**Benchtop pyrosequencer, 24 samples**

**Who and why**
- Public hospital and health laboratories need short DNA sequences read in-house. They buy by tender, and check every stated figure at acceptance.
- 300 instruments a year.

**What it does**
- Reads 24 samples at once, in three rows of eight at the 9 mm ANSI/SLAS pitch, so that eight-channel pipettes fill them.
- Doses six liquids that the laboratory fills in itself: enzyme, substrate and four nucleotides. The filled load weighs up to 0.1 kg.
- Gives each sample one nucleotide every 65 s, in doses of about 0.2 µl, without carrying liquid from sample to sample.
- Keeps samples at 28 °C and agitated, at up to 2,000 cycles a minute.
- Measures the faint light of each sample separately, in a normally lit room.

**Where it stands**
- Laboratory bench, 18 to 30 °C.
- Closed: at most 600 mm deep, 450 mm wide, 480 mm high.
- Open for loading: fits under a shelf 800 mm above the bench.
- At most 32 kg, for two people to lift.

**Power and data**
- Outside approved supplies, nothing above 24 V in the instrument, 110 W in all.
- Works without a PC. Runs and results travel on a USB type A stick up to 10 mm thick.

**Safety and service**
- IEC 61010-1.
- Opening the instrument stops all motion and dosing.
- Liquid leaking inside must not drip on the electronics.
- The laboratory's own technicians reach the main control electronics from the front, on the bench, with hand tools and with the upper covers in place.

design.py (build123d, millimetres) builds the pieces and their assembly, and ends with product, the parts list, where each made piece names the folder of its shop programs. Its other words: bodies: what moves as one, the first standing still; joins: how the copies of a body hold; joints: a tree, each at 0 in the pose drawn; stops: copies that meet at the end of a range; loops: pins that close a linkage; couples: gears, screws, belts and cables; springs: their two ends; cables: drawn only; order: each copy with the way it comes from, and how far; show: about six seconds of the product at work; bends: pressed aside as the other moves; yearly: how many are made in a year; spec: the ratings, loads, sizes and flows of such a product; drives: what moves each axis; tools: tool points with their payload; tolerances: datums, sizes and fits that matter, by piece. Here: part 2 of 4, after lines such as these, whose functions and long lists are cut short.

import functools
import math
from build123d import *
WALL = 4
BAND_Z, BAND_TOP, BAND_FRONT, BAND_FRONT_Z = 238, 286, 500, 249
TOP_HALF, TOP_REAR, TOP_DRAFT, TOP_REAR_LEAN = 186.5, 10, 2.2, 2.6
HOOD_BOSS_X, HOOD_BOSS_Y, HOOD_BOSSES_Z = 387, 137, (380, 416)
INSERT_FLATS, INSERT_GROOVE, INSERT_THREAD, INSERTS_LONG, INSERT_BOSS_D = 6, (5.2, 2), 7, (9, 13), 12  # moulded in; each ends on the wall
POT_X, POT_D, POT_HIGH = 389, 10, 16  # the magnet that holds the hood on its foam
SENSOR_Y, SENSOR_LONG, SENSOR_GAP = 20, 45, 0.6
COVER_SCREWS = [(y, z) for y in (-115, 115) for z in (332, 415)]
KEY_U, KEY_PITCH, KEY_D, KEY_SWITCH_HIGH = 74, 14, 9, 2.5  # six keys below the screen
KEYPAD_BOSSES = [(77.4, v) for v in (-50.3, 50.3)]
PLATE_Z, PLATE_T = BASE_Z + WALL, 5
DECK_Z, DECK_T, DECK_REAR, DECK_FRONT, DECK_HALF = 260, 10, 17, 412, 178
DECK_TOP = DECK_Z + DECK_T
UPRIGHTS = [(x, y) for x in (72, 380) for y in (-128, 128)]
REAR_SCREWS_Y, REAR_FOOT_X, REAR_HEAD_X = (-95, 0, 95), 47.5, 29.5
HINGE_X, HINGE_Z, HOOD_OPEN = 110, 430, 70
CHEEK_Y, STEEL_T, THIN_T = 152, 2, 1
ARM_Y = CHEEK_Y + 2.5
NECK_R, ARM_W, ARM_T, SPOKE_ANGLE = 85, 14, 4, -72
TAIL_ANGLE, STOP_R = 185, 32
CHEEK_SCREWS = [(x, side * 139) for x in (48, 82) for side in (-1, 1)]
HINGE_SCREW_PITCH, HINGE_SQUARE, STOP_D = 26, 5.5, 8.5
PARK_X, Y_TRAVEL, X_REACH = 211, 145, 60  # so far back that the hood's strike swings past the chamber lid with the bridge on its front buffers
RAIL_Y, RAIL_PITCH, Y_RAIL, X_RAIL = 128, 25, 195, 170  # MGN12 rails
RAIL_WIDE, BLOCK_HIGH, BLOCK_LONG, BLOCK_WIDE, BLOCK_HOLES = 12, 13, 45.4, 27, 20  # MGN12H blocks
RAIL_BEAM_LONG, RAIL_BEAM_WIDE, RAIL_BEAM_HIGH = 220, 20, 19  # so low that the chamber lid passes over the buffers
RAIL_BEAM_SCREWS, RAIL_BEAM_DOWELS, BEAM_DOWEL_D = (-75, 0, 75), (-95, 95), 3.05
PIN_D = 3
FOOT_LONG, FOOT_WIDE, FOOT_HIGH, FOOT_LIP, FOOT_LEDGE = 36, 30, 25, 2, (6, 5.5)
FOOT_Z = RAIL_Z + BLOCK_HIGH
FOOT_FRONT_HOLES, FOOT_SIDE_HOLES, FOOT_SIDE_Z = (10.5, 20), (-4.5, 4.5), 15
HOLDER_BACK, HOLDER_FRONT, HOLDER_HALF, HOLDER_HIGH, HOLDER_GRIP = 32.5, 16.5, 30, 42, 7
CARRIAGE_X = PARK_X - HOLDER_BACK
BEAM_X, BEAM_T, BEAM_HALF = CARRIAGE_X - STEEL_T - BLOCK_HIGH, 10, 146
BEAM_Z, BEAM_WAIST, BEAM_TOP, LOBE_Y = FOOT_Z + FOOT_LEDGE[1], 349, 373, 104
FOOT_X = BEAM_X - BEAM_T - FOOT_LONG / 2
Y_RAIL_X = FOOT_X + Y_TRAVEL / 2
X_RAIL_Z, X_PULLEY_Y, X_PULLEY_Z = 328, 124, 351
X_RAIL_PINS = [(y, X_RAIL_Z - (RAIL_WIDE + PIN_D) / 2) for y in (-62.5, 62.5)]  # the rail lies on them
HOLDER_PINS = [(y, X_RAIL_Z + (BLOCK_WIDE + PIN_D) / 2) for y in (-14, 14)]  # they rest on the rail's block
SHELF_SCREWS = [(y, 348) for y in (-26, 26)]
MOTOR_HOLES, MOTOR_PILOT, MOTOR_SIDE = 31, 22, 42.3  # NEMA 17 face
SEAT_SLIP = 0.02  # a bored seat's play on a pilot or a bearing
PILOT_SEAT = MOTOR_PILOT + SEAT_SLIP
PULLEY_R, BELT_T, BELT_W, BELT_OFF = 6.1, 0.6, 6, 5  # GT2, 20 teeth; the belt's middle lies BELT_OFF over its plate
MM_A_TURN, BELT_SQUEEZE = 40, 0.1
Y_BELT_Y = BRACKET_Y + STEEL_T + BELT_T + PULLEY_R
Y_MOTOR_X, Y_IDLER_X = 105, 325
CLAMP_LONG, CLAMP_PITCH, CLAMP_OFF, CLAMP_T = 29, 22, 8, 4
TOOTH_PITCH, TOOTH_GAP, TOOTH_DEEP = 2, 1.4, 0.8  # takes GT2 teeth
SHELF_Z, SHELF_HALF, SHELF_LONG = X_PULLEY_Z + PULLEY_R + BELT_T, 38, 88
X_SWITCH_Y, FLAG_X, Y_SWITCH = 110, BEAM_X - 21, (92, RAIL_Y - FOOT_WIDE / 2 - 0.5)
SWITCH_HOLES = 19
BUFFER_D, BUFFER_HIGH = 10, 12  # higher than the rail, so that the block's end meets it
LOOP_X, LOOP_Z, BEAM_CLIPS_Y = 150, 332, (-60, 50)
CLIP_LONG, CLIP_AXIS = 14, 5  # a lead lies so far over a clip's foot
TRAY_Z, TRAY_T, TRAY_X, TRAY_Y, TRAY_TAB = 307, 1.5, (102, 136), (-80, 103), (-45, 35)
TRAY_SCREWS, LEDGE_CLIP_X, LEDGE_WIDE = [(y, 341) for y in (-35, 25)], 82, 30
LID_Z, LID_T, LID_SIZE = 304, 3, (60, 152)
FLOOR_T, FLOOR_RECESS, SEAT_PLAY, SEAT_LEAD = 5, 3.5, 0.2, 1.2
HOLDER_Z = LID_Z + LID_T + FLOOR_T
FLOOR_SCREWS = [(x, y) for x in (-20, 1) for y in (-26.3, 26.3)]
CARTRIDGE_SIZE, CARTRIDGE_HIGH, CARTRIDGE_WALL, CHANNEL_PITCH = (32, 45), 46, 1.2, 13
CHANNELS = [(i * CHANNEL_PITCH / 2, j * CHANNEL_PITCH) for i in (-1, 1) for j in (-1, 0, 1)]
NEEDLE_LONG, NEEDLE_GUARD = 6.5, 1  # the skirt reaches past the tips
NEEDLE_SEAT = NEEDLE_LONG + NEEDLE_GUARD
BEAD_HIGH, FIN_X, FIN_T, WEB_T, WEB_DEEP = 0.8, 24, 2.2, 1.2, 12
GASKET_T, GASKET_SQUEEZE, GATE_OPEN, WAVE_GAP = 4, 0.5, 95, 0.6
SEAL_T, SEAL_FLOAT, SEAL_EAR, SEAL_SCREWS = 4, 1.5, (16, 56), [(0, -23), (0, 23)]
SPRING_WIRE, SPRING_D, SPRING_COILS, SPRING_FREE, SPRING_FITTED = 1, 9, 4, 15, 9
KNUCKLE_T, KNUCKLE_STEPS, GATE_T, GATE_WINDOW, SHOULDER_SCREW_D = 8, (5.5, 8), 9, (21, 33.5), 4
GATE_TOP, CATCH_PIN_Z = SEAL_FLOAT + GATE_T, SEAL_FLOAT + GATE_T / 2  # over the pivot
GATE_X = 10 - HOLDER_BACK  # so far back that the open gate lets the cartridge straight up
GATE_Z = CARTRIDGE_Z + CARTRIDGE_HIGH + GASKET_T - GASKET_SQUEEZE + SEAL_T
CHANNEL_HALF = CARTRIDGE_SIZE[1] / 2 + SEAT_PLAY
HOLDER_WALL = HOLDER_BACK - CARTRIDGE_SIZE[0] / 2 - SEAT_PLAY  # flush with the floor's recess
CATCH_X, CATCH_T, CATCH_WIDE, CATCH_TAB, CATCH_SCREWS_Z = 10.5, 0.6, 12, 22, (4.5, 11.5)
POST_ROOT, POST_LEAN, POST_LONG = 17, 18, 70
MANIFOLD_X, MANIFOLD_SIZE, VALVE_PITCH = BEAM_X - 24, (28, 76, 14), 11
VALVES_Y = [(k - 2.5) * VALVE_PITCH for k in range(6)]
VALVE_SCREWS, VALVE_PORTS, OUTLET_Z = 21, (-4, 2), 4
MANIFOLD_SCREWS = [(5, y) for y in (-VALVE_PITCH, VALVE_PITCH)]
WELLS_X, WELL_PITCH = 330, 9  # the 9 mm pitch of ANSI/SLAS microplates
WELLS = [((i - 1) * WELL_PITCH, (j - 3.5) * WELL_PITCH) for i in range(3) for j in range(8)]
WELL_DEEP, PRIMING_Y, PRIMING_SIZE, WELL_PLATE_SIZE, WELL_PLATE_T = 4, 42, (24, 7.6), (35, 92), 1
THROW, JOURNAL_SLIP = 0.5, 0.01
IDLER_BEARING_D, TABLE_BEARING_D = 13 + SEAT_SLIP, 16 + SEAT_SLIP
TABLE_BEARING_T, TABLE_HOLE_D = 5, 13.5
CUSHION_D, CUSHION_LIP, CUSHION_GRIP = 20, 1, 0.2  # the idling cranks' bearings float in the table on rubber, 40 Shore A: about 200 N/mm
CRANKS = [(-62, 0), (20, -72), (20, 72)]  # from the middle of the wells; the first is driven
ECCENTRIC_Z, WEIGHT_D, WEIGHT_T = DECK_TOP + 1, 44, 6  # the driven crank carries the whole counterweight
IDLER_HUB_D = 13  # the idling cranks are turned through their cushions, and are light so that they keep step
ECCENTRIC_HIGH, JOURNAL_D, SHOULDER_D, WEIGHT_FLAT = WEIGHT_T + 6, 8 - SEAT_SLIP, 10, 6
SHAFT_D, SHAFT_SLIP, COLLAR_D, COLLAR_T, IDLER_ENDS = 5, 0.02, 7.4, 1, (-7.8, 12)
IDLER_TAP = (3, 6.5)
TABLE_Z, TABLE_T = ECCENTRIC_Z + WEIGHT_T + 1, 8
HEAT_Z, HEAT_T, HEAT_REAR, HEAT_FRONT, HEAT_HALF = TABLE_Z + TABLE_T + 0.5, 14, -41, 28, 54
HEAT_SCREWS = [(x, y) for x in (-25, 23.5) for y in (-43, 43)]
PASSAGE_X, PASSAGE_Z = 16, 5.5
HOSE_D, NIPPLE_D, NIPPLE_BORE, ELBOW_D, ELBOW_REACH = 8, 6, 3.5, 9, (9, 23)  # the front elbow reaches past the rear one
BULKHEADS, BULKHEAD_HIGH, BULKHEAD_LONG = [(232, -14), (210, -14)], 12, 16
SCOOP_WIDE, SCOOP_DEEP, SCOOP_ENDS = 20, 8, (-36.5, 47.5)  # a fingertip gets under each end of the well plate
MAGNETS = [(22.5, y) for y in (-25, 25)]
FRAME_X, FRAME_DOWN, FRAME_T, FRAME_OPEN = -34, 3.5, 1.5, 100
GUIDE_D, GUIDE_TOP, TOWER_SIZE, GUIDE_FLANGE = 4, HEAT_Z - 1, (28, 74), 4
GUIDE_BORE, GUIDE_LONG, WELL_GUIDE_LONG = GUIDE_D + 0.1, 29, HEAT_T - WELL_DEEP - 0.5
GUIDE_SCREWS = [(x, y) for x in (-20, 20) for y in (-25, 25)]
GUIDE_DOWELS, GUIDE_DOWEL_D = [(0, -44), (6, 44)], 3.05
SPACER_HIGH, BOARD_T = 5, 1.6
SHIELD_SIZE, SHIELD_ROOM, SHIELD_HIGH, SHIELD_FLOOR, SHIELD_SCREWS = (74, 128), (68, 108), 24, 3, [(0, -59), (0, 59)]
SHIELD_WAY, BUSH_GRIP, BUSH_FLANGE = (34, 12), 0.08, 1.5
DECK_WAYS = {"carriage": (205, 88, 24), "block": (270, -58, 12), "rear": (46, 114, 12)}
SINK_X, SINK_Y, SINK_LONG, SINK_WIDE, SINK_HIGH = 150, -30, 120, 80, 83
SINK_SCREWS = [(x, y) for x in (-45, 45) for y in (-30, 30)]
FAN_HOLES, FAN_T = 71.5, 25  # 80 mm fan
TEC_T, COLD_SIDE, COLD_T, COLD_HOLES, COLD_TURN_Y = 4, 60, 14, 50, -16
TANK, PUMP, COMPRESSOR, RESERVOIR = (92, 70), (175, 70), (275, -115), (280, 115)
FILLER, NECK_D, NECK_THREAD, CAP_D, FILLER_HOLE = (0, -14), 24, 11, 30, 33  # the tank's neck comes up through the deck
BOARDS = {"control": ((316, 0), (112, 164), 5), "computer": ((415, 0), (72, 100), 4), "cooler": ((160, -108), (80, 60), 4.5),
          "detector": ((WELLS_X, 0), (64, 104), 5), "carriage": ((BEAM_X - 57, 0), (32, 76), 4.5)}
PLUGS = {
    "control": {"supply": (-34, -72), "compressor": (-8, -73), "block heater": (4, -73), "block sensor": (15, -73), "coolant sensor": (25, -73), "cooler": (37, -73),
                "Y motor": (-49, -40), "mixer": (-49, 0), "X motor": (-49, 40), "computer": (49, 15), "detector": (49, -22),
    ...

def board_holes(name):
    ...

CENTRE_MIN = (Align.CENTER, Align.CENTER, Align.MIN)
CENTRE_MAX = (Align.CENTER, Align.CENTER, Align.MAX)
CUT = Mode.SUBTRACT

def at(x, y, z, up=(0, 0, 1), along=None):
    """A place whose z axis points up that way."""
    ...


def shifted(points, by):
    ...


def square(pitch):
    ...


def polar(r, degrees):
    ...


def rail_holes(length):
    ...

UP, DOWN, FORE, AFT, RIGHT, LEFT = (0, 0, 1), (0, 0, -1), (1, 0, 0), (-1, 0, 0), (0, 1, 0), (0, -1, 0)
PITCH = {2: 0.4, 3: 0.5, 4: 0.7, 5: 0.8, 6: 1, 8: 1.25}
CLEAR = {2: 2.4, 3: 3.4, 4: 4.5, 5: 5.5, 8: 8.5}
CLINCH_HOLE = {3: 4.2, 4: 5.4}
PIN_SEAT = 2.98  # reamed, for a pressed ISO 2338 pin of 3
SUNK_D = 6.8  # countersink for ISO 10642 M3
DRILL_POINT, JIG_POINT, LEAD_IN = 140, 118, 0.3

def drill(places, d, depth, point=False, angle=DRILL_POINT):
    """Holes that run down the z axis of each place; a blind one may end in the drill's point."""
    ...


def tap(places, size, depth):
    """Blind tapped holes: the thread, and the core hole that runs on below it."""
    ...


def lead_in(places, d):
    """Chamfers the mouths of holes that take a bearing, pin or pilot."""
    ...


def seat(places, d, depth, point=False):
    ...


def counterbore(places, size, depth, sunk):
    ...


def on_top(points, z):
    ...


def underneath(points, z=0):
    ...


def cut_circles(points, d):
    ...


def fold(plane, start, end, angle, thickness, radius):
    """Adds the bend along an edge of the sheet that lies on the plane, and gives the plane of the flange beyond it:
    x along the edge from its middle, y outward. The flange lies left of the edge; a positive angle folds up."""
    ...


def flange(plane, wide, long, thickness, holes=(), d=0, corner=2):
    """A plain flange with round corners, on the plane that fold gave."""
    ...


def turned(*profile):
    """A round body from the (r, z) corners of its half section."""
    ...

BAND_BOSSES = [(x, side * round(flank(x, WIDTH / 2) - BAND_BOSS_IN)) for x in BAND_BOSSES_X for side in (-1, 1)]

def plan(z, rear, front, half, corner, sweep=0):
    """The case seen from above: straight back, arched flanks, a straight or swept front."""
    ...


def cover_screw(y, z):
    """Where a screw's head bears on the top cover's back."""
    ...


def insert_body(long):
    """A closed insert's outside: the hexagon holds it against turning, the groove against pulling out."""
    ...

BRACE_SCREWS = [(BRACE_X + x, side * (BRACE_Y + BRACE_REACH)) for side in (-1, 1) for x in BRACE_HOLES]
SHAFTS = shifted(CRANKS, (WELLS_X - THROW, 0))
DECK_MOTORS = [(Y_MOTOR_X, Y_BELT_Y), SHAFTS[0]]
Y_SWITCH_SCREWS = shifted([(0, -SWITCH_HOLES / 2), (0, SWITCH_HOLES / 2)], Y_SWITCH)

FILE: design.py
BEAM_SCREWS = [(Y_RAIL_X + x, side * RAIL_Y) for side in (-1, 1) for x in RAIL_BEAM_SCREWS]
BEAM_DOWELS = [(Y_RAIL_X + x, side * RAIL_Y) for side in (-1, 1) for x in RAIL_BEAM_DOWELS]
DECK_DOWELS = shifted(GUIDE_DOWELS, (WELLS_X, 0)) + BEAM_DOWELS


def make_deck():
    """Its underside is left bare of anodising where the detector's shield and spacers, the motors and the braces bear."""
    wells = (WELLS_X, 0)
    with BuildPart() as deck:
        with BuildSketch():
            add(plan(0, DECK_REAR, DECK_FRONT, DECK_HALF, 8))
            with Locations(wells):
                RectangleRounded(TOWER_SIZE[0] - 2, TOWER_SIZE[1] - 2, 4.5, mode=CUT)
            with Locations((Y_IDLER_X, Y_BELT_Y)):
                SlotOverall(10.5, CLEAR[4], mode=CUT)
            cut_circles(DECK_MOTORS, PILOT_SEAT)
            for x, y, d in DECK_WAYS.values():
                cut_circles([(x, y)], d)
            cut_circles(BEAM_SCREWS + BRACE_SCREWS + [(REAR_HEAD_X, y) for y in REAR_SCREWS_Y] + [(POT_X, 0)], CLEAR[4])
            cut_circles(BULKHEADS + [(POT_X, SENSOR_Y)], CLEAR[8])
            cut_circles(BAND_BOSSES + CHEEK_SCREWS, 4)
            cut_circles(shifted(GUIDE_SCREWS + SHIELD_SCREWS + board_holes("detector"), wells) + Y_SWITCH_SCREWS, 3)
            cut_circles(DECK_DOWELS, PIN_SEAT)
            cut_circles(shifted([FILLER], TANK), FILLER_HOLE)
            cut_circles(SHAFTS[1:], 11)
        extrude(amount=DECK_T)
        seat(on_top(SHAFTS[1:], DECK_T), IDLER_BEARING_D, 8)  # two 695 bearings each
        lead_in(on_top(DECK_DOWELS, DECK_T), PIN_SEAT)
        lead_in(underneath(DECK_MOTORS), PILOT_SEAT)
        counterbore(on_top(UPRIGHTS, DECK_T), 5, DECK_T, 5.5)
        counterbore(on_top([p for motor in DECK_MOTORS for p in shifted(square(MOTOR_HOLES), motor)], DECK_T), 3, DECK_T, 4)
    return deck.part


# ---------------------------------------------------------------- hood hinge
HINGE_STOP = shifted([polar(STOP_R, TAIL_ANGLE + HOOD_OPEN + math.degrees(math.asin(STOP_D / 2 / STOP_R)))], (HINGE_X, HINGE_Z))[0]
HINGE_SCREWS = [(HINGE_X + way * HINGE_SCREW_PITCH / 2, HINGE_Z) for way in (-1, 1)]
WEB = cover_screw(0, BAND_TOP) * Pos(0, 0, -WALL - STEEL_T)


def make_hinge_bridge():
    """A web behind the top cover's back, two cheeks that carry the hinges, and their feet on the deck."""
    t, web = STEEL_T, Plane(WEB)
    rise = lambda z: (z - BAND_TOP) / math.cos(math.radians(TOP_REAR_LEAN))
    half, low, top = CHEEK_Y - 2 * t, 30, 148
    with BuildPart() as bridge:
        with BuildSketch(web):
            with Locations((0, (low + top) / 2)):
                Rectangle(2 * half, top - low)
                RectangleRounded(180, 60, 10, mode=CUT)
            cut_circles([(y, rise(z)) for y, z in COVER_SCREWS], CLINCH_HOLE[4])
        extrude(amount=t)
        for side in (-1, 1):
            ends = [(-side * half, low), (-side * half, top)][::side]
            cheek = fold(web, *ends, -90, t, t)
            spot = lambda x, z: tuple(cheek.to_local_coords(Vector(x, side * CHEEK_Y, z)))[:2]
            heel = [spot(x, DECK_TOP + 2 * t) for x in (36, 94)]
            with BuildSketch(cheek) as outline:
                Polygon((-side * (top - low) / 2, 0), (side * (top - low) / 2, 0), spot(40, HINGE_Z + 7), spot(132, HINGE_Z + 7), spot(132, 365), spot(94, 315),
                        heel[1], heel[0], spot(36, 305), align=None)
                fillet([v for v in outline.vertices() if v.Y > 100], 5)
                cut_circles([spot(HINGE_X, HINGE_Z)], 8.5)
                cut_circles([spot(*p) for p in HINGE_SCREWS], CLEAR[3])
                cut_circles([spot(*HINGE_STOP)], CLEAR[5])
            extrude(outline.sketch, t, dir=cheek.z_dir)
            foot = fold(cheek, *heel[::side], -90, t, t)
            flange(foot, 58, 17, t, [tuple(foot.to_local_coords(Vector(x, y, DECK_TOP)))[:2] for x, y in CHEEK_SCREWS if y * side > 0], CLEAR[4])
    return bridge.part


def make_right_arm():
    """Gooseneck: an eye with its stop tail, a spoke, an arc that clears the top cover, and a bar to the hood's front."""
    t, half, outer = ARM_T, ARM_W / 2, NECK_R + ARM_W
    sheet = Plane((0, t, 0), x_dir=FORE, z_dir=LEFT)
    front, (low, top) = HOOD_BOSS_X - HINGE_X - 2 * t, (HOOD_BOSSES_Z[0] - HINGE_Z - 9, -4)
    with BuildPart() as arm:
        with BuildSketch(sheet) as outline:
            Circle(outer)
            Circle(NECK_R, mode=CUT)
            Polygon((0, 0), polar(150, SPOKE_ANGLE), (150, top), (half, top), align=None, mode=Mode.INTERSECT)
            SlotCenterPoint(polar((outer - half) / 2, SPOKE_ANGLE), (0, 0), ARM_W)
            Polygon((0, half), polar(STOP_R + 5, TAIL_ANGLE - 14), polar(STOP_R + 5, TAIL_ANGLE), polar(STOP_R - 4, TAIL_ANGLE), polar(STOP_R - 4, SPOKE_ANGLE), align=None)
            Polygon((NECK_R + 3, top), (NECK_R + 3, top - 18), (front - 70, top - 18), (front - 15, low), (front, low), (front, top), align=None)
            fillet([outline.vertices().sort_by_distance(p)[0] for p in (polar(NECK_R, SPOKE_ANGLE + 5), (NECK_R, top), (outer, top - 18))], 4)
            RectangleRounded(HINGE_SQUARE + 0.1, HINGE_SQUARE + 0.1, 0.4, mode=CUT)  # on the hinge's square
        extrude(amount=t)
        nose_plane = fold(sheet, (front, top), (front, low), 90, t, t)
        holes = [tuple(nose_plane.to_local_coords(Vector(front, HOOD_BOSS_Y - ARM_Y, z - HINGE_Z)))[:2] for z in HOOD_BOSSES_Z]
        flange(nose_plane, top - low, 21, t, holes, CLEAR[4])
    return arm.part


def make_left_arm():
    with BuildPart() as arm:
        add(mirror(make_right_arm(), Plane.XZ, mode=Mode.PRIVATE))
    return arm.part


# ---------------------------------------------------------------- gantry
def make_rail_beam():
    with BuildPart() as beam:
        Box(RAIL_BEAM_LONG, RAIL_BEAM_WIDE, RAIL_BEAM_HIGH + 1.5, align=CENTRE_MIN)
        with Locations((0, RAIL_WIDE / 2, RAIL_BEAM_HIGH)):  # the rail's seat, with a shoulder along one side
            Box(RAIL_BEAM_LONG, RAIL_BEAM_WIDE, 5, align=(Align.CENTER, Align.MAX, Align.MIN), mode=CUT)
        buffers = [way * (Y_RAIL + BUFFER_D) / 2 for way in (-1, 1)]
        tap(on_top([(x, 0) for x in rail_holes(Y_RAIL) + buffers], RAIL_BEAM_HIGH), 3, 8)
        tap(underneath([(x, 0) for x in RAIL_BEAM_SCREWS]), 4, 10)
        seat(underneath([(x, 0) for x in RAIL_BEAM_DOWELS]), BEAM_DOWEL_D, RAIL_BEAM_HIGH)
    return beam.part


def make_bridge_foot():
    """Its lip lies against the side of the rail's block, and the beam stands on its ledge."""
    end, (ledge_long, ledge_high) = FOOT_LONG / 2, FOOT_LEDGE
    with BuildPart() as foot:
        with BuildSketch(Plane.XZ):
            Polygon((-end, -FOOT_LIP), (end + ledge_long, -FOOT_LIP), (end + ledge_long, ledge_high), (end, ledge_high), (end, FOOT_HIGH), (-end, FOOT_HIGH), align=None)
        extrude(amount=FOOT_WIDE / 2, both=True)
        with Locations((0, BLOCK_WIDE / 2, 0)):
            Box(2 * FOOT_LONG, FOOT_WIDE, FOOT_LIP, align=(Align.CENTER, Align.MAX, Align.MAX), mode=CUT)
        counterbore(on_top(square(BLOCK_HOLES), FOOT_HIGH), 3, FOOT_HIGH, 3)  # MGN12H block
        tap([at(end, 0, z, FORE) for z in FOOT_FRONT_HOLES], 4, 8)
        tap([at(x, side * FOOT_WIDE / 2, FOOT_SIDE_Z, (0, side, 0)) for x in FOOT_SIDE_HOLES for side in (-1, 1)], 3, 8)
    return foot.part


BEAM = at(BEAM_X, 0, 0, FORE, RIGHT)
X_SWITCH_SCREWS = [(X_SWITCH_Y, SHELF_Z + STEEL_T / 2 + way * SWITCH_HOLES / 2) for way in (-1, 1)]


def make_bridge_beam():
    """Front face on z = 0; x runs across the instrument and y up."""
    motor = (-X_PULLEY_Y, X_PULLEY_Z)
    with BuildPart() as beam:
        with BuildSketch() as outline:
            with Locations((0, (BEAM_Z + BEAM_TOP) / 2)):
                RectangleRounded(2 * BEAM_HALF, BEAM_TOP - BEAM_Z, 3)
            with Locations((0, BEAM_WAIST + 20)):
                RectangleRounded(2 * LOBE_Y - 2, 40, 7, mode=CUT)
            with Locations((X_PULLEY_Y + 2, X_PULLEY_Z)):
                SlotOverall(10.5, CLEAR[4], mode=CUT)
            cut_circles([motor], MOTOR_PILOT + 0.1)
            cut_circles([(side * RAIL_Y, FOOT_Z + z) for side in (-1, 1) for z in FOOT_FRONT_HOLES], CLEAR[4])
            buffers = [way * (X_RAIL + BUFFER_D) / 2 for way in (-1, 1)]
            cut_circles([(y, X_RAIL_Z) for y in rail_holes(X_RAIL) + buffers] + X_SWITCH_SCREWS + TRAY_SCREWS, 3)
        extrude(amount=-BEAM_T)
        counterbore(on_top(shifted(square(MOTOR_HOLES), motor), 0), 3, BEAM_T, 4)
        lead_in(underneath([motor], -BEAM_T), MOTOR_PILOT + 0.1)
        seat(on_top(X_RAIL_PINS, 0), PIN_SEAT, BEAM_T)
    return beam.part


def make_loop_tray():
    """Hangs on the beam's back. The X loop rolls on its floor, along its wall; the ledge on the wall holds the Y loop's upper end."""
    t, floor = TRAY_T, Plane.XY.offset(TRAY_Z)
    (rear, front), (left, right), (tab_left, tab_right) = TRAY_X, TRAY_Y, TRAY_TAB
    edge, high, half = BEAM_X - BEAM_T - 2 * t, LOOP_Z - CLIP_AXIS - TRAY_Z - 4 * t, (right - left) / 2
    with BuildPart() as tray:
        with BuildSketch(floor) as outline:
            Polygon((rear, left), (front, left), (front, tab_left), (edge, tab_left), (edge, tab_right), (front, tab_right), (front, right), (rear, right), align=None)
            fillet(outline.vertices().group_by(Axis.X)[1], 4)
        extrude(amount=t)
        holes = [((tab_left + tab_right) / 2 - y, z - TRAY_Z - 2 * t) for y, z in TRAY_SCREWS]
        flange(fold(floor, (edge, tab_right), (edge, tab_left), 90, t, t), tab_right - tab_left, holes[0][1] + 5, t, holes, CLEAR[3])
        wall = fold(floor, (rear, left), (rear, right), 90, t, t)
        with BuildSketch(wall):
            Polygon((-half, 0), (half, 0), (half, high), (half - LEDGE_WIDE, high), (half - LEDGE_WIDE, high - 3), (-half, high - 3), align=None)
        extrude(amount=t)
        flange(fold(wall, (half - LEDGE_WIDE, high), (half, high), -90, t, t), LEDGE_WIDE, rear - 3 * t - LEDGE_CLIP_X + CLIP_LONG / 2 + 1, t)
    return tray.part


def make_belt_clamp():
    """The belt's teeth lie in the gaps; the groove is a tenth shallower than the belt's back, so that the screws take up the play."""
    with BuildPart() as clamp:
        with BuildSketch() as outline:
            with Locations((0, CLAMP_OFF / 2 + 0.5)):
                Rectangle(CLAMP_LONG, CLAMP_OFF + BELT_W + 1)
            fillet(outline.vertices().group_by(Axis.Y)[-1], 2)
            cut_circles([(way * CLAMP_PITCH / 2, CLAMP_OFF) for way in (-1, 1)], 3)
        extrude(amount=-CLAMP_T)
        Box(CLAMP_LONG, BELT_W + 2, BELT_T - BELT_SQUEEZE, align=CENTRE_MAX, mode=CUT)
        with BuildSketch(Plane.XY.offset(BELT_SQUEEZE - BELT_T)):
            with Locations((0, -1)), GridLocations(TOOTH_PITCH, 0, CLAMP_LONG // TOOTH_PITCH, 1):
                SlotOverall(BELT_W + 3.6, TOOTH_GAP, rotation=90)
        extrude(amount=-TOOTH_DEEP, mode=CUT)
    return clamp.part


HANGER_Z = FOOT_Z + FOOT_SIDE_Z


def make_belt_bracket():
    drop = HANGER_Z - DECK_TOP - BELT_OFF
    with BuildPart() as bracket:
        with BuildSketch():
            with Locations((0, (2 - drop) / 2)):
                RectangleRounded(CLAMP_LONG, drop + 10, 2)
            cut_circles([(x, 0) for x in FOOT_SIDE_HOLES] + [(way * CLAMP_PITCH / 2, CLAMP_OFF - drop) for way in (-1, 1)], CLEAR[3])
        extrude(amount=STEEL_T)
    return bracket.part


def make_home_flag():
    with BuildPart() as flag:
        with BuildSketch() as outline:
            tip = Y_SWITCH[0] - FOOT_X - 1
            Polygon((9, 5), (-9, 5), (-9, -22), (tip, -32), (tip, -41), (9, -41), align=None)
            fillet(outline.vertices(), 1.5)
            cut_circles([(x, 0) for x in FOOT_SIDE_HOLES], CLEAR[3])
        extrude(amount=THIN_T)
    return flag.part


X_CLAMP_X = BEAM_X + BELT_OFF
CARRIAGE_BOARD_HOLES = shifted(board_holes("carriage"), BOARDS["carriage"][0])


def make_carriage_plate():
    """An upright between rail block and holder, and a shelf over the beam with the X home flag on its edge."""
    t, sheet = STEEL_T, Plane.XY.offset(SHELF_Z)
    edge = CARRIAGE_X - 2 * t
    with BuildPart() as plate:
        with BuildSketch(sheet) as shelf:
            with Locations((edge, 0)):
                Rectangle(SHELF_LONG - 2 * t, 2 * SHELF_HALF, align=(Align.MAX, Align.CENTER))
            fillet(shelf.vertices().group_by(Axis.X)[0], 3)
            with Locations((FLAG_X, SHELF_HALF)):
                RectangleRounded(9, 2 * (X_SWITCH_Y - X_REACH - SHELF_HALF + 1), 1)
            cut_circles([(X_CLAMP_X - CLAMP_OFF, way * CLAMP_PITCH / 2) for way in (-1, 1)] + shifted(MANIFOLD_SCREWS, (MANIFOLD_X, 0)), CLEAR[3])
            cut_circles(CARRIAGE_BOARD_HOLES, CLINCH_HOLE[3])
        extrude(amount=t)
        upright = fold(sheet, (edge, SHELF_HALF), (edge, -SHELF_HALF), -90, t, t)
        flange(upright, 2 * SHELF_HALF, SHELF_Z - t - HOLDER_Z, t, [(y, SHELF_Z - t - z) for y, z in shifted(square(BLOCK_HOLES), (0, X_RAIL_Z)) + SHELF_SCREWS], CLEAR[3])
        drill([at(CARRIAGE_X, y, z, FORE) for y, z in HOLDER_PINS], PIN_D + 0.2, t)
    return plate.part


# ---------------------------------------------------------------- dispensing head
GATE_STOP = Vector(6, (KNUCKLE_T + PIN_D) / 2).rotate(Axis.Z, GATE_OPEN)


def make_holder():
    """A channel, open to the front, with two ears for the gate. Origin under the middle of the cartridge."""
    pin_z, wall = GATE_Z - HOLDER_Z, HOLDER_WALL - HOLDER_BACK
    with BuildPart() as holder:
        with BuildSketch(Plane.XZ):
            Polygon((-HOLDER_BACK, 0), (HOLDER_FRONT, 0), (HOLDER_FRONT, HOLDER_HIGH), (wall, HOLDER_HIGH), (wall, pin_z + 9.5),
                    (-HOLDER_BACK, pin_z + 9.5), align=None)
        extrude(amount=HOLDER_HALF, both=True)
        with Locations((wall, 0, 0)):
            Box(50, 2 * CHANNEL_HALF, 80, align=(Align.MIN, Align.CENTER, Align.MIN), mode=CUT)
        with BuildSketch(Plane.YZ):  # room for the gate's knuckle
            with Locations((0, pin_z + 9.5)):
                RectangleRounded(2 * CHANNEL_HALF, 40, 3.5)
        extrude(amount=-HOLDER_BACK, mode=CUT)
        counterbore([at(wall, y, X_RAIL_Z - HOLDER_Z + z, FORE) for y, z in square(BLOCK_HOLES)], 3, HOLDER_WALL, HOLDER_WALL - HOLDER_GRIP)  # MGN12H block
        tap(underneath(FLOOR_SCREWS), 3, 10)
        tap([at(-HOLDER_BACK, y, z - HOLDER_Z, AFT) for y, z in SHELF_SCREWS], 3, 7.5)
        seat([at(-HOLDER_BACK, y, z - HOLDER_Z, AFT) for y, z in HOLDER_PINS], PIN_SEAT, HOLDER_GRIP + 1, point=True)
        seat([at(GATE_X + pin.X, side * HOLDER_HALF, pin_z + pin.Y, (0, side, 0)) for side in (-1, 1) for pin in (Vector(), GATE_STOP)], PIN_SEAT, 10)
        drill([at(CATCH_X, HOLDER_HALF, z, RIGHT) for z in CATCH_SCREWS_Z], 3, 10)
    return holder.part


def cartridge_seat():
    with BuildSketch(Plane.XY.offset(FLOOR_T - SEAT_LEAD)) as outline:
        RectangleRounded(*[size + 2 * SEAT_PLAY for size in CARTRIDGE_SIZE], 3 + SEAT_PLAY)
    return outline.sketch


def make_holder_floor():
    """The cartridge slides down the holder's back wall and drops into the recess; the floor also keeps the warm lid off the holder."""
    with BuildPart() as floor:
        with BuildSketch():
            with Locations(((HOLDER_FRONT + 4.5 - HOLDER_BACK) / 2, 0)):
                RectangleRounded(HOLDER_BACK + HOLDER_FRONT + 4.5, 2 * HOLDER_HALF, 2)
            cut_circles(CHANNELS, 5)
            cut_circles(FLOOR_SCREWS, CLEAR[3])
        extrude(amount=FLOOR_T)
        extrude(cartridge_seat(), SEAT_LEAD - FLOOR_RECESS, mode=CUT)
        extrude(cartridge_seat(), SEAT_LEAD, taper=-45, mode=CUT)
        with Locations((FIN_X, 0, FLOOR_T)):  # for the cartridge's fin
            Box(20, 8, FLOOR_RECESS, align=CENTRE_MAX, mode=CUT)
    return floor.part


def make_chamber_lid():
    with BuildPart() as lid:
        with BuildSketch():
            RectangleRounded(*LID_SIZE, 6)
            cut_circles(CHANNELS, 4)
        extrude(amount=LID_T)
        with Locations(*underneath(FLOOR_SCREWS)):
            CounterSinkHole(CLEAR[3] / 2, SUNK_D / 2, counter_sink_angle=90)
    return lid.part


def reservoir_room():
    tip = NEEDLE_SEAT
    return turned((0, tip - 1), (0.8, tip - 1), (0.8, tip + 3), (3.7, tip + 8), (4.25, CARTRIDGE_HIGH), (0, CARTRIDGE_HIGH))


def cartridge_hollow():
    with BuildPart() as hollow:
        with BuildSketch():
            RectangleRounded(*[size - 2 * CARTRIDGE_WALL for size in CARTRIDGE_SIZE], 3 - CARTRIDGE_WALL)
        extrude(amount=CARTRIDGE_HIGH - BEAD_HIGH - 1.5, taper=0.7)
    return hollow.part


def make_cartridge():
    """Six tapered reservoirs in a skirt that stands on the bench and guards the needles. A bead round each mouth seals on the gasket,
    and webs take the gasket's load to the skirt; the fin is the grip, and lets the cartridge in one way only."""
    tip, top = NEEDLE_SEAT, CARTRIDGE_HIGH - BEAD_HIGH
    with BuildPart() as cartridge:
        with BuildSketch() as foot:
            RectangleRounded(*CARTRIDGE_SIZE, 3)
        extrude(foot.sketch, top, taper=0.7)
        with BuildSketch() as fin:
            with Locations((FIN_X, 0)):
                Rectangle(10, FIN_T, align=(Align.MAX, Align.CENTER))
        extrude(fin.sketch, top - 5, taper=0.7)
        add(cartridge_hollow(), mode=CUT)
        for size, counts in (((CARTRIDGE_SIZE[0] - 2, WEB_T), (1, 3)), ((WEB_T, CARTRIDGE_SIZE[1] - 2), (2, 1))):
            with BuildSketch(Plane.XY.offset(top - 1)) as webs:
                with GridLocations(CHANNEL_PITCH, CHANNEL_PITCH, *counts):
                    Rectangle(*size)
            extrude(webs.sketch, -WEB_DEEP, taper=0.6)
        with Locations(*CHANNELS):
            add(turned((0, tip), (2, tip), (2.1, tip + 2.6), (4.8, tip + 7.5), (5.35, top - 1), (5.1, top), (4.9, CARTRIDGE_HIGH), (0, CARTRIDGE_HIGH)))
            add(reservoir_room(), mode=CUT)
    return cartridge.part

def make_gate():
    """Origin on its pivot. A knuckle between the holder's ears, a raised frame over the seal plate with a pocket for each spring, and a tab for the finger."""
    knuckle, front, half = CHANNEL_HALF - WAVE_GAP, HOLDER_FRONT + 2 - GATE_X, KNUCKLE_T / 2
    side = [(-half, knuckle), (14, knuckle), (14, HOLDER_HALF - 0.5), (front, HOLDER_HALF - 0.5), (front, 12), (front + 12, 12)]
    screws = shifted(SEAL_SCREWS, (-GATE_X, 0))
    with BuildPart() as gate:
        with BuildSketch(Plane.XY.offset(-half)) as outline:
            Polygon(*[(x, -y) for x, y in side], *side[::-1], align=None)
            fillet([v for v in outline.vertices() if v.X > 0], 3.2)
            with Locations((-GATE_X, 0)):  # for the six barbs
                RectangleRounded(*GATE_WINDOW, 3.2, mode=CUT)
            cut_circles(screws, SHOULDER_SCREW_D + 0.2)
        extrude(amount=half + GATE_TOP)
        with Locations((KNUCKLE_STEPS[0], 0, SEAL_FLOAT)):
            Box(2 * front, 2 * HOLDER_HALF, GATE_T, align=(Align.MIN, Align.CENTER, Align.MAX), mode=CUT)
        with Locations((KNUCKLE_STEPS[1], 0, half)):  # the stop pins meet this step's floor
            Box(front, 2 * HOLDER_HALF, GATE_T, align=(Align.MAX, Align.CENTER, Align.MIN), mode=CUT)
        seat(underneath(screws, SEAL_FLOAT), SPRING_D + 0.5, SPRING_FITTED - SEAL_FLOAT)
        seat([at(0, way * knuckle, 0, (0, way, 0)) for way in (-1, 1)], 3.05, 10, point=True)
        seat([at(CATCH_X - GATE_X, HOLDER_HALF - 0.5, CATCH_PIN_Z, RIGHT)], PIN_SEAT, 10, point=True)
    return gate.part


def make_seal_plate():
    """Carries the gasket and the six air barbs; two shoulder screws in its ears hang it in the gate."""
    with BuildPart() as plate:
        with BuildSketch() as outline:
            Rectangle(CARTRIDGE_SIZE[0] - 1, CARTRIDGE_SIZE[1] - 1)
            Rectangle(*SEAL_EAR)
            fillet(outline.vertices(), 2)
            cut_circles(CHANNELS + SEAL_SCREWS, 3)
        extrude(amount=SEAL_T)
    return plate.part


def make_seal_spring():
    with BuildPart() as spring:
        with BuildSketch():
            Circle(SPRING_D / 2)
            Circle(SPRING_D / 2 - SPRING_WIRE, mode=CUT)
        extrude(amount=SPRING_FITTED)
    return spring.part


def make_gasket():
    with BuildPart() as gasket:
        with BuildSketch():
            RectangleRounded(CARTRIDGE_SIZE[0] - 1, CARTRIDGE_SIZE[1] - 1, 3)
            cut_circles(CHANNELS, 3)
        extrude(amount=GASKET_T)
    return gasket.part


def catch_root(long, thickness):
    """The end of a strip that the catch's two screws hold."""
    with BuildSketch() as outline:
        Rectangle(CATCH_WIDE, long, align=(Align.CENTER, Align.MIN))
        fillet(outline.vertices().group_by(Axis.Y)[0], 2)
        cut_circles([(0, z) for z in CATCH_SCREWS_Z], CLEAR[3])
    extrude(outline.sketch, thickness)
    return (-CATCH_WIDE / 2, long), (CATCH_WIDE / 2, long)


def make_gate_catch():
    """A leaf whose eye springs over the gate's pin; its bent tip is the lead-in and the thumb's tab."""
    eye = GATE_Z + CATCH_PIN_Z - HOLDER_Z
    with BuildPart() as leaf:
        edge = catch_root(eye + 5, CATCH_T)
        with BuildSketch():
            with Locations((0, eye - 0.7)):
                RectangleRounded(PIN_D + 1, 4.4, 0.4)
        extrude(amount=CATCH_T, mode=CUT)
        flange(fold(Plane.XY, *edge, 30, CATCH_T, 4 * CATCH_T), CATCH_WIDE, CATCH_TAB, CATCH_T, corner=4)
    return leaf.part


def make_catch_post():
    """Clamps the leaf's root and leans out past its tab. The tab is pinched against it, so that no force goes into the X axis."""
    with BuildPart() as post:
        edge = catch_root(POST_ROOT, STEEL_T)
        flange(fold(Plane.XY, *edge, POST_LEAN, STEEL_T, STEEL_T), CATCH_WIDE, POST_LONG, STEEL_T, corner=4)
    return post.part


def make_manifold():
    """A gallery feeds each valve's inlet; each outlet leaves by the front."""
    deep, long, high = MANIFOLD_SIZE
    with BuildPart() as manifold:
        Box(deep, long, high, align=CENTRE_MIN)
        drill([at(VALVE_PORTS[0], long / 2, 6, RIGHT)], 5 - PITCH[5], long)
        drill([at(VALVE_PORTS[0], way * long / 2, 6, (0, way, 0)) for way in (-1, 1)], 5, 7)
        drill(on_top([(VALVE_PORTS[0], y) for y in VALVES_Y], high), 1.5, high - 6)
        drill(on_top([(VALVE_PORTS[1], y) for y in VALVES_Y], high), 1.5, high - OUTLET_Z)
        outlets = [at(deep / 2, y, OUTLET_Z, FORE) for y in VALVES_Y]
        drill(outlets, 3, 5)
        drill(outlets, 3 - PITCH[3], deep / 2 - VALVE_PORTS[1] + 1, point=True)
        tap(on_top([(way * VALVE_SCREWS / 2, y) for y in VALVES_Y for way in (-1, 1)], high), 2, 5.5)
        tap(underneath(MANIFOLD_SCREWS), 3, 7.5)
    return manifold.part


# ---------------------------------------------------------------- mixer, block and optics
def make_eccentric(disc_d=WEIGHT_D):
    """A journal whose bore lies a throw off centre, on a disc that is cut away on the throw's side as counterweight."""
    with BuildPart() as eccentric:
        for d, high in ((disc_d, WEIGHT_T), (SHOULDER_D, WEIGHT_T + 1), (JOURNAL_D, ECCENTRIC_HIGH)):
            Cylinder(d / 2, high, align=CENTRE_MIN)
        chamfer(eccentric.edges().group_by(Axis.Z)[-1], LEAD_IN)
        with Locations((WEIGHT_FLAT, 0, 0)):
            Box(disc_d, disc_d, WEIGHT_T, align=(Align.MIN, Align.CENTER, Align.MIN), mode=CUT)
        seat(underneath([(-THROW, 0)]), SHAFT_D, ECCENTRIC_HIGH)
        drill([at(WEIGHT_FLAT, 0, WEIGHT_T / 2, FORE)], 3, WEIGHT_FLAT)
    return eccentric.part


def make_idler_eccentric():
    """The same journal and throw, on a hub that only holds the set screw."""
    return make_eccentric(IDLER_HUB_D)


def make_idler_shaft():
    """Origin under its collar, on the upper bearing. It ends inside the lower one, so that the screw's washer clamps both inner rings."""
    low, high = IDLER_ENDS
    with BuildPart() as shaft:
        Cylinder((SHAFT_D - JOURNAL_SLIP) / 2, -low, align=CENTRE_MAX)
        Cylinder(COLLAR_D / 2, COLLAR_T, align=CENTRE_MIN)
        Cylinder((SHAFT_D - SHAFT_SLIP) / 2, high, align=CENTRE_MIN)
        chamfer(shaft.edges().group_by(Axis.Z)[0] + shaft.edges().group_by(Axis.Z)[-1], LEAD_IN)
        tap(underneath([(0, 0)], low), *IDLER_TAP)
    return shaft.part


def make_mixer_table():
    side = [(-76, 12), (-36, 52), (4, 85), (34, 85)]
    with BuildPart() as table:
        with BuildSketch() as outline:
            Polygon(*[(x, -y) for x, y in side], *side[::-1], align=None)
            fillet(outline.vertices(), 10)
            RectangleRounded(TOWER_SIZE[0] + 4, TOWER_SIZE[1] + 4, 5, mode=CUT)
            cut_circles(HEAT_SCREWS, 3)
            cut_circles(CRANKS, TABLE_HOLE_D)
        extrude(amount=TABLE_T)
        seat(underneath(CRANKS[:1]), TABLE_BEARING_D, TABLE_BEARING_T)  # a 688 bearing
        seat(underneath(CRANKS[1:]), CUSHION_D, TABLE_BEARING_T + CUSHION_LIP)
    return table.part


def cushion_room():
    bore = TABLE_BEARING_D - SEAT_SLIP - CUSHION_GRIP
    return turned((0, 0), (bore / 2 + 0.5, 0), (bore / 2, 0.5), (bore / 2, TABLE_BEARING_T), (TABLE_HOLE_D / 2, TABLE_BEARING_T),
                  (TABLE_HOLE_D / 2, TABLE_BEARING_T + CUSHION_LIP), (0, TABLE_BEARING_T + CUSHION_LIP))


def make_bearing_cushion():
    """A rubber cup round a 688 bearing. It takes up what the three cranks differ in place and throw; its lip carries the table."""
    with BuildPart() as cushion:
        Cylinder((CUSHION_D + CUSHION_GRIP) / 2, TABLE_BEARING_T + CUSHION_LIP, align=CENTRE_MIN)
        chamfer(cushion.edges().group_by(Axis.Z)[-1], 0.5)
        add(cushion_room(), mode=CUT)
    return cushion.part


def coolant_passages(mouths, long):
    """Drilled passages with an M6 port at the mouth."""
    drill(mouths, 6 - PITCH[6], long, point=True, angle=JIG_POINT)
    drill(mouths, 6, 8)


def passage_ends(half, z, sides):
    return [at(way * PASSAGE_X, side * half, z, (0, side, 0), FORE) for side in sides for way in (-1, 1)]


BLOCK_PORTS, COLD_PORTS = passage_ends(HEAT_HALF, PASSAGE_Z, (-1, 1)), passage_ends(COLD_SIDE / 2, COLD_T / 2, (1,))
COLD_PLUG = at(COLD_SIDE / 2, COLD_TURN_Y, COLD_T / 2, FORE)
THERMISTOR = at(HEAT_FRONT, 0, HEAT_T - 3, FORE)


def make_heating_block():
    with BuildPart() as block:
        with BuildSketch():
            with Locations(((HEAT_REAR + HEAT_FRONT) / 2, 0)):
                RectangleRounded(HEAT_FRONT - HEAT_REAR, 2 * HEAT_HALF, 2)
            cut_circles(WELLS, GUIDE_BORE)
        extrude(amount=HEAT_T)
        drill(on_top(WELLS, HEAT_T), 6.5, WELL_DEEP)
        with BuildSketch(Plane.XY.offset(HEAT_T)):
            with Locations((0, PRIMING_Y)):
                RectangleRounded(PRIMING_SIZE[0] + 0.4, PRIMING_SIZE[1] + 0.4, 2.2)
        extrude(amount=-WELL_DEEP, mode=CUT)
        with BuildSketch(Plane.XY.offset(HEAT_T)):
            with Locations(*[(0, y + math.copysign(SCOOP_WIDE, y)) for y in SCOOP_ENDS]):
                RectangleRounded(SCOOP_WIDE, 2 * SCOOP_WIDE, 5)
        extrude(amount=-SCOOP_DEEP, mode=CUT)
        drill(on_top(MAGNETS, HEAT_T), 6.1, 2.2)
        counterbore(on_top(HEAT_SCREWS, HEAT_T), 3, HEAT_T, 4)
        coolant_passages(BLOCK_PORTS, HEAT_HALF)
        seat([at(FRAME_X, side * HEAT_HALF, HEAT_T - FRAME_DOWN, (0, side, 0)) for side in (-1, 1)], PIN_SEAT, 10, point=True)
        drill([THERMISTOR], 2.5, 12, point=True)
    return block.part


def well_rooms():
    """The insides of the 24 wells and of the priming well."""
    with BuildPart() as rooms:
        with Locations(*on_top(WELLS, 0.8 - WELL_DEEP)):
            Cone(2, 2.5, WELL_DEEP + WELL_PLATE_T, align=CENTRE_MIN)
        with BuildSketch(Plane.XY.offset(0.8 - WELL_DEEP)) as floor:
            with Locations((0, PRIMING_Y)):
                RectangleRounded(PRIMING_SIZE[0] - 2.4, PRIMING_SIZE[1] - 2.4, 1)
        extrude(floor.sketch, WELL_DEEP + WELL_PLATE_T, taper=-5)
    return rooms.part


def make_well_plate():
    with BuildPart() as plate:
        with BuildSketch() as outline:
            with Locations((0, 5)):
                Rectangle(*WELL_PLATE_SIZE)
            chamfer(outline.vertices().sort_by_distance((-20, -45))[0], 4)
        extrude(amount=WELL_PLATE_T)
        with Locations(*WELLS):
            Cone(2.75, 3.15, WELL_DEEP, align=CENTRE_MAX)
        with BuildSketch() as rim:
            with Locations((0, PRIMING_Y)):
                RectangleRounded(*PRIMING_SIZE, 2.2)
        extrude(rim.sketch, -WELL_DEEP, taper=5)
        add(well_rooms(), mode=CUT)
    return plate.part


def make_plate_frame():
    """Origin on its pivot. When open, its rear edge lands on the block."""
    t, lift, half = FRAME_T, FRAME_DOWN + WELL_PLATE_T, HEAT_HALF + 0.3 - FRAME_T
    sheet = Plane.XY.offset(lift)
    rear = (FRAME_DOWN - (lift + t) * math.cos(math.radians(FRAME_OPEN))) / math.sin(math.radians(FRAME_OPEN))
    front, ear = HEAT_FRONT - FRAME_X, 12
    with BuildPart() as frame:
        with BuildSketch(sheet) as top:
            Polygon((rear, -half), (ear, -half), (ear, 2 - half), (front, 2 - half), (front, -12), (front + 8, -12), (front + 8, 12), (front, 12),
                    (front, half - 2), (ear, half - 2), (ear, half), (rear, half), align=None)
            fillet([v for v in top.vertices() if v.X > ear + 1], 3)
            with Locations((-FRAME_X, 5.5)):
                RectangleRounded(27, 84, 2, mode=CUT)
        extrude(amount=t)
        for side in (-1, 1):
            cheek = fold(sheet, *[(rear, side * half), (ear, side * half)][::side], -90, t, t)
            spot = lambda x, z: tuple(cheek.to_local_coords(Vector(x, 0, z)))[:2]
            with BuildSketch(cheek) as lug:
                Polygon(*[spot(*p) for p in ((rear, lift - t), (ear, lift - t), (ear, -3.5), (-3.5, -3.5), (-3.5, 2.8), (rear - 1, 2.8))], align=None)
                cut_circles([spot(0, 0)], 3.2)
            extrude(lug.sketch, t, dir=cheek.z_dir)
    return frame.part


def make_guide_block():
    with BuildPart() as block:
        with BuildSketch():
            RectangleRounded(50, 100, 5)
            cut_circles(GUIDE_SCREWS, CLEAR[3])
            cut_circles(GUIDE_DOWELS, GUIDE_DOWEL_D)
        extrude(amount=GUIDE_FLANGE)
        with BuildSketch():
            RectangleRounded(*TOWER_SIZE, 4)
        extrude(amount=GUIDE_TOP - DECK_TOP)
        seat(on_top(WELLS, GUIDE_TOP - DECK_TOP), GUIDE_BORE, GUIDE_TOP - DECK_TOP)
        lead_in(underneath(GUIDE_DOWELS), GUIDE_DOWEL_D)
    return block.part


def make_detector_shield():
    """A black box that keeps light and noise off the detector board; its rim is left bare, and earthed on the deck. Origin on the deck's underside."""
    with BuildPart() as shield:
        with BuildSketch():
            RectangleRounded(*SHIELD_SIZE, 6)
            cut_circles(SHIELD_SCREWS, CLEAR[3])
            with Locations(PLUGS["detector"]["control"]):  # passes the lead with its plug
                SlotOverall(*SHIELD_WAY, rotation=90, mode=CUT)
        extrude(amount=-SHIELD_HIGH)
        with BuildSketch():
            RectangleRounded(*SHIELD_ROOM, 5.5)
        extrude(amount=SHIELD_FLOOR - SHIELD_HIGH, mode=CUT)
    return shield.part


def make_cold_plate():
    """The coolant turns round inside it, so that both ports face away from the cooler board."""
    with BuildPart() as plate:
        with BuildSketch():
            RectangleRounded(COLD_SIDE, COLD_SIDE, 3)
            cut_circles(square(COLD_HOLES), CLEAR[3])
        extrude(amount=COLD_T)
        coolant_passages(COLD_PORTS, COLD_SIDE / 2 - COLD_TURN_Y + 3)
        coolant_passages([COLD_PLUG], COLD_SIDE / 2 + PASSAGE_X + 3)
        drill([Pos(0, 0, COLD_T)], 2.5, 12, point=True)
    return plate.part


# ---------------------------------------------------------------- bare boards
def bare_board(size, holes, d):
    with BuildPart() as board:
        with BuildSketch():
            Rectangle(*size)
            cut_circles(holes, d)
        extrude(amount=BOARD_T)
    return board.part


def make_control_board():
    return bare_board(BOARDS["control"][1], board_holes("control"), 3.2)


def make_detector_board():
    return bare_board(BOARDS["detector"][1], board_holes("detector"), 3.2)


def make_carriage_board():
    return bare_board(BOARDS["carriage"][1], board_holes("carriage"), 3.2)


def make_cooler_board():
    return bare_board(BOARDS["cooler"][1], board_holes("cooler"), 3.2)


KEYPAD_SIZE, KEYPAD_HOLES = (17, 114), shifted(KEYPAD_BOSSES, (-KEY_U, 0))


def make_keypad_board():
    return bare_board(KEYPAD_SIZE, KEYPAD_HOLES, 2.7)


# ---------------------------------------------------------------- standard parts
def hex_socket(z, across, deep):
    with BuildSketch(Plane.XY.offset(z)) as socket:
        RegularPolygon(across / 2, 6, major_radius=False)
    extrude(socket.sketch, -deep, mode=CUT)


def hexagon(z, across, high):
    with BuildSketch(Plane.XY.offset(z)) as flats:
        RegularPolygon(across / 2, 6, major_radius=False)
    extrude(flats.sketch, high)


def shank(d, long):
    return (0, -long), (0.38 * d, -long), (d / 2, 0.12 * d - long), (d / 2, 0)


def cap_screw(d, long):
    r, key = {2: (1.9, 1.5), 3: (2.75, 2.5), 4: (3.5, 3), 5: (4.25, 4)}[d]
    with BuildPart() as screw:
        add(turned(*shank(d, long), (r, 0), (r, 0.9 * d), (r - 0.1 * d, d), (0, d)))
        hex_socket(d, key, 0.55 * d)
    return screw.part


def button_screw(d, long):
    r, high, key = {3: (2.85, 1.65, 2), 4: (3.8, 2.2, 2.5)}[d]
    with BuildPart() as screw:
        add(turned(*shank(d, long), (r, 0), (r, 0.15 * high), (0.8 * r, 0.62 * high), (0.45 * r, high), (0, high)))
        hex_socket(high, key, 0.6 * high)
    return screw.part


def countersunk_screw(long):
    with BuildPart() as screw:
        add(turned(*shank(3, long)[:3], (1.5, -1.86), (3.36, 0), (0, 0)))
        hex_socket(0, 2, 1.3)
    return screw.part


def shoulder_screw(long):
    """Origin under its shoulder."""
    r = SHOULDER_SCREW_D / 2
    with BuildPart() as screw:
        add(turned(*shank(3, SEAL_T), (r, 0), (r, long), (3.5, long), (3.5, long + 3), (0, long + 3)))
        hex_socket(long + 3, 2, 2)
    return screw.part


def hex_post(high):
    with BuildPart() as post:
        add(turned(*shank(3, PLATE_T), (0, 0)))
        hexagon(0, 5.5, high)
        drill([Pos(0, 0, high)], 3, 8)
    return post.part


def tapping_screw():
    return turned((0, -6.5), (0.2, -6.5), (1.1, -4.74), (1.1, 0), (2.1, 0), (2.1, 1.06), (1.4, 1.83), (0, 1.83))


def set_screw(d, long):
    with BuildPart() as screw:
        add(turned(*shank(d, long), (0, 0)))
        hex_socket(0, d / 2, 0.4 * long)
    return screw.part


def nut(d, across, high):
    with BuildPart() as part:
        hexagon(0, across, high)
        drill([Pos(0, 0, high)], d, high)
    return part.part


def ring(bore, outside, high, z=0):
    return turned((bore / 2, z), (outside / 2, z), (outside / 2, z + high), (bore / 2, z + high))


def closed_insert(long):
    with BuildPart() as insert:
        add(insert_body(long))
        drill([Pos()], 4, INSERT_THREAD)
    return insert.part


def clinch_nut():
    return turned((2, -0.9), (2.7, -0.9), (2.7, 0), (3.95, 0), (3.95, 2), (2, 2))


def dowel(d, long):
    return turned((0, 0), (d / 2 - 0.3, 0), (d / 2, 0.3), (d / 2, long - 0.3), (d / 2 - 0.3, long), (0, long))


def foot_pad():
    return turned((0, 0), (15, 0), (15, 3.5), (13.5, 6.5), (9, 9), (0, 9))


def foot_stud():
    with BuildPart() as stud:
        hexagon(9, 12, 4.5)
        with Locations((0, 0, 9)):
            Cylinder(4, 55, align=CENTRE_MIN)
    return stud.part


def motor_case(long):
    with BuildPart() as case:
        for start, high, corner in ((0, 8, 3.5), (8, long - 17, 5.5), (long - 9, 9, 3.5)):
            with BuildSketch(Plane.XY.offset(-start)) as section:
                Rectangle(MOTOR_SIDE, MOTOR_SIDE)
                chamfer(section.vertices(), corner)
            extrude(amount=-high)
        Cylinder(MOTOR_PILOT / 2, 2, align=CENTRE_MIN)
        with Locations((0, MOTOR_SIDE / 2, 5 - long)):
            Box(16, 6, 8, align=(Align.CENTER, Align.MIN, Align.CENTER))
        drill([Pos(0, 0, 2)], 5.06, long - 2)
        drill(on_top(square(MOTOR_HOLES), 0), 3, 4.5)
    return case.part


def motor_shaft(long, proud):
    with BuildPart() as shaft:
        add(turned((0, 4.1 - long), (2.5, 4.1 - long), (2.5, proud - 0.4), (2.1, proud), (0, proud)))
        with Locations((2, 0, 9)):
            Box(2, 6, proud, align=(Align.MIN, Align.CENTER, Align.MIN), mode=CUT)
    return shaft.part


def toothed_wheel(bore, flange_d, hub):
    with BuildPart() as wheel:
        r, b = flange_d / 2, bore / 2
        add(turned((b, 0.5), (r, 0.5), (r, 1.5), (PULLEY_R, 1.5), (PULLEY_R, 8.5), (r, 8.5), (r, 9.5 + hub), (b, 9.5 + hub)))
        with Locations((0, 0, 1.5)), PolarLocations(PULLEY_R - 0.15, 20):
            Cylinder(0.6, 7, align=CENTRE_MIN, mode=CUT)
        if hub:
            drill([at(r, 0, 12.5, FORE)], 3, r)
    return wheel.part


def belt(span):
    # the belt's back, without its teeth
    with BuildPart() as loop:
        with BuildSketch(Plane.XY.offset(BELT_OFF - BELT_W / 2)):
            SlotCenterToCenter(span, 2 * (PULLEY_R + BELT_T))
            SlotCenterToCenter(span, 2 * PULLEY_R, mode=CUT)
        extrude(amount=BELT_W)
    return loop.part


def rail_section(play):
    half = [(6 + play, 0), (6 + play, 4.8 - play), (5 + play, 5.8), (6 + play, 6.8 + play), (6 + play, 8 + play)]
    with BuildSketch(Plane.YZ) as section:
        Polygon(*half, *[(-y, z) for y, z in half[::-1]], align=None)
    return section.sketch


def rail(long):
    with BuildPart() as bar:
        extrude(rail_section(0), long / 2, both=True)
        places = on_top([(x, 0) for x in rail_holes(long)], 8)
        drill(places, 3.5, 8)
        drill(places, 6, 4.5)
    return bar.part


def rail_block():
    with BuildPart() as block:
        with Locations((0, 0, 3)):
            Box(32.4, BLOCK_WIDE, BLOCK_HIGH - 3, align=CENTRE_MIN)
            Box(BLOCK_LONG, 26, BLOCK_HIGH - 3.5, align=CENTRE_MIN)
        extrude(rail_section(0.02), BLOCK_LONG, both=True, mode=CUT)
        drill(on_top(square(BLOCK_HOLES), BLOCK_HIGH), 3, 3.5)
    return block.part


def buffer():
    return turned(*shank(3, 6), (BUFFER_D / 2, 0), (BUFFER_D / 2, BUFFER_HIGH - 0.5), (BUFFER_D / 2 - 0.5, BUFFER_HIGH), (0, BUFFER_HIGH))


def slotted_switch():
    with BuildPart() as switch:
        Box(7, 25.4, 3, align=CENTRE_MIN)
        Box(7, 13, 12, align=CENTRE_MIN)
        with Locations((0, 0, 4)):
            Box(7, 5, 8, align=CENTRE_MIN, mode=CUT)
        drill(on_top([(0, way * SWITCH_HOLES / 2) for way in (-1, 1)], 3), 3.2, 3)
    return switch.part


ARM_SEAT = ARM_Y - CHEEK_Y + STEEL_T
SHAFT_END = ARM_SEAT + ARM_T - 0.2


def hinge_case():
    with BuildPart() as case:
        with BuildSketch():
            SlotCenterToCenter(HINGE_SCREW_PITCH, 9)
            cut_circles([(way * HINGE_SCREW_PITCH / 2, 0) for way in (-1, 1)], 3)
        extrude(amount=-4)
        Cylinder(6.5, 24, align=CENTRE_MAX)
        drill([Pos()], 8, 20)
    return case.part


def hinge_shaft():
    with BuildPart() as shaft:
        add(turned((0, -20), (4, -20), (4, ARM_SEAT), (0, ARM_SEAT)))
        with BuildSketch(Plane.XY.offset(ARM_SEAT)):
            RectangleRounded(HINGE_SQUARE, HINGE_SQUARE, 0.6)
        extrude(amount=SHAFT_END - ARM_SEAT)
        drill([Pos(0, 0, SHAFT_END)], 3, 7)
    return shaft.part


def box_with_holes(size, holes=(), d=3.2):
    with BuildPart() as unit:
        Box(*size, align=CENTRE_MIN)
        if holes:
            drill(on_top(holes, size[2]), d, size[2])
    return unit.part


def valve():
    with BuildPart() as unit:
        Box(27, 10, 3, align=CENTRE_MIN)
        Box(16, 10, 24, align=CENTRE_MIN)
        drill(on_top([(way * VALVE_SCREWS / 2, 0) for way in (-1, 1)], 3), 2.2, 3)
        drill([at(x, 0, 0, DOWN) for x in VALVE_PORTS], 1.5, 2)
    return unit.part


def barb(thread, across, nipple, bore):
    """A hose barb with its thread down."""
    r, grip, long = nipple / 2, {3: 3.5, 5: 5, 6: 6}[thread], 2 * nipple + 1
    with BuildPart() as fitting:
        add(turned((0, -grip), (thread / 2, -grip), (thread / 2, 1), (0.85 * r, 1), (0.85 * r, 3 + long / 2), (r, 3 + long / 2), (0.75 * r, 3 + long), (0, 3 + long)))
        hexagon(0, across, 3)
        drill([Pos(0, 0, 3 + long)], bore, 3 + long + grip)
    return fitting.part


NIPPLE_LONG = 2 * NIPPLE_D + 1


def hose_nipple():
    """Its root is on z = 0, and its neck runs on into the fitting."""
    r = NIPPLE_D / 2
    return turned((0, -2), (0.85 * r, -2), (0.85 * r, NIPPLE_LONG / 2), (r, NIPPLE_LONG / 2), (0.75 * r, NIPPLE_LONG), (0, NIPPLE_LONG))


def side_nipple(high):
    return at(ELBOW_D / 2, 0, high, FORE)


def elbow(thread, grip, high):
    """Its thread points down and its nipple along x. The body swivels until the key in its top draws it tight."""
    top = high + ELBOW_D / 2 + 2
    with BuildPart() as fitting:
        add(turned((0, -grip), (thread / 2, -grip), (thread / 2, 0), (ELBOW_D / 2, 0), (ELBOW_D / 2, top), (0, top)))
        add(side_nipple(high) * hose_nipple())
        hex_socket(top, 4, 2.5)
        drill([at(0, 0, -grip, DOWN)], NIPPLE_BORE, grip + high + NIPPLE_BORE / 2 + 0.5)
        drill([side_nipple(high) * Pos(0, 0, NIPPLE_LONG)], NIPPLE_BORE - 0.1, NIPPLE_LONG + ELBOW_D / 2)
    return fitting.part


LOWER_NIPPLE = at(0, 0, -BULKHEAD_LONG, DOWN)


def bulkhead_elbow():
    with BuildPart() as fitting:
        add(elbow(8, BULKHEAD_LONG, BULKHEAD_HIGH))
        hexagon(0, 13, 4)
        add(LOWER_NIPPLE * hose_nipple())
        drill([LOWER_NIPPLE * Pos(0, 0, NIPPLE_LONG)], NIPPLE_BORE, NIPPLE_LONG + BULKHEAD_LONG + 5)
    return fitting.part


def proximity_sensor():
    """Origin on its face."""
    return turned((0, -SENSOR_LONG), (3.25, -SENSOR_LONG), (3.25, 5 - SENSOR_LONG), (4, 5 - SENSOR_LONG), (4, 0), (0, 0))


def inline_unit(d, long):
    """A filter, valve or sensor that screws into an M5 port and ends in a spigot or lead."""
    return turned((0, -5), (2.5, -5), (2.5, 0), (d / 2, 0), (d / 2, long), (2, long), (2, long + 7), (0, long + 7))


def needle():
    return turned((0.06, -NEEDLE_LONG), (0.2, -NEEDLE_LONG), (0.25, -0.6), (1.3, -0.6), (1.3, 0), (0.805, 0), (0.805, 1.8), (0.85, 1.8), (0.85, 2.2), (0.7, 3), (0.06, 3))


def heat_sink():
    with BuildPart() as sink:
        Box(SINK_LONG, SINK_WIDE, SINK_HIGH, align=CENTRE_MIN)
        with Locations((0, 0, 10)), GridLocations(0, 5, 1, 13):
            Box(SINK_LONG, 3.6, SINK_HIGH - 22, align=CENTRE_MIN, mode=CUT)
        drill([at(x, y, 0, DOWN) for x, y in SINK_SCREWS], 4, 8)
        drill(on_top(square(COLD_HOLES), SINK_HIGH), 3, 9)
        drill([at(-SINK_LONG / 2, y, SINK_HIGH / 2 + z, AFT) for y, z in square(FAN_HOLES)], 4, 8)
    return sink.part


def fan():
    with BuildPart() as unit:
        with BuildSketch():
            RectangleRounded(80, 80, 4)
            Circle(38, mode=CUT)
            cut_circles(square(FAN_HOLES), CLEAR[4])
        extrude(amount=FAN_T)
        with Locations((0, 0, FAN_T)):
            Cylinder(15, FAN_T - 3, align=CENTRE_MAX)
            for turn in (0, 90):
                Box(78, 3, 2.5, rotation=(0, 0, turn), align=CENTRE_MAX)
        with Locations((0, 0, 12)), PolarLocations(25, 7):
            Box(23, 16, 1.2, rotation=(40, 0, 0))
    return unit.part


def footed(holes, wide):
    """The 3 mm foot plate that a bought unit is screwed down by."""
    with BuildSketch() as foot:
        SlotCenterPoint((0, 0), holes[0], wide)
        cut_circles(holes, CLEAR[4])
    extrude(foot.sketch, 3)


def spigot(place, d, long):
    with Locations(place):
        Cylinder(d / 2, long, align=CENTRE_MIN)
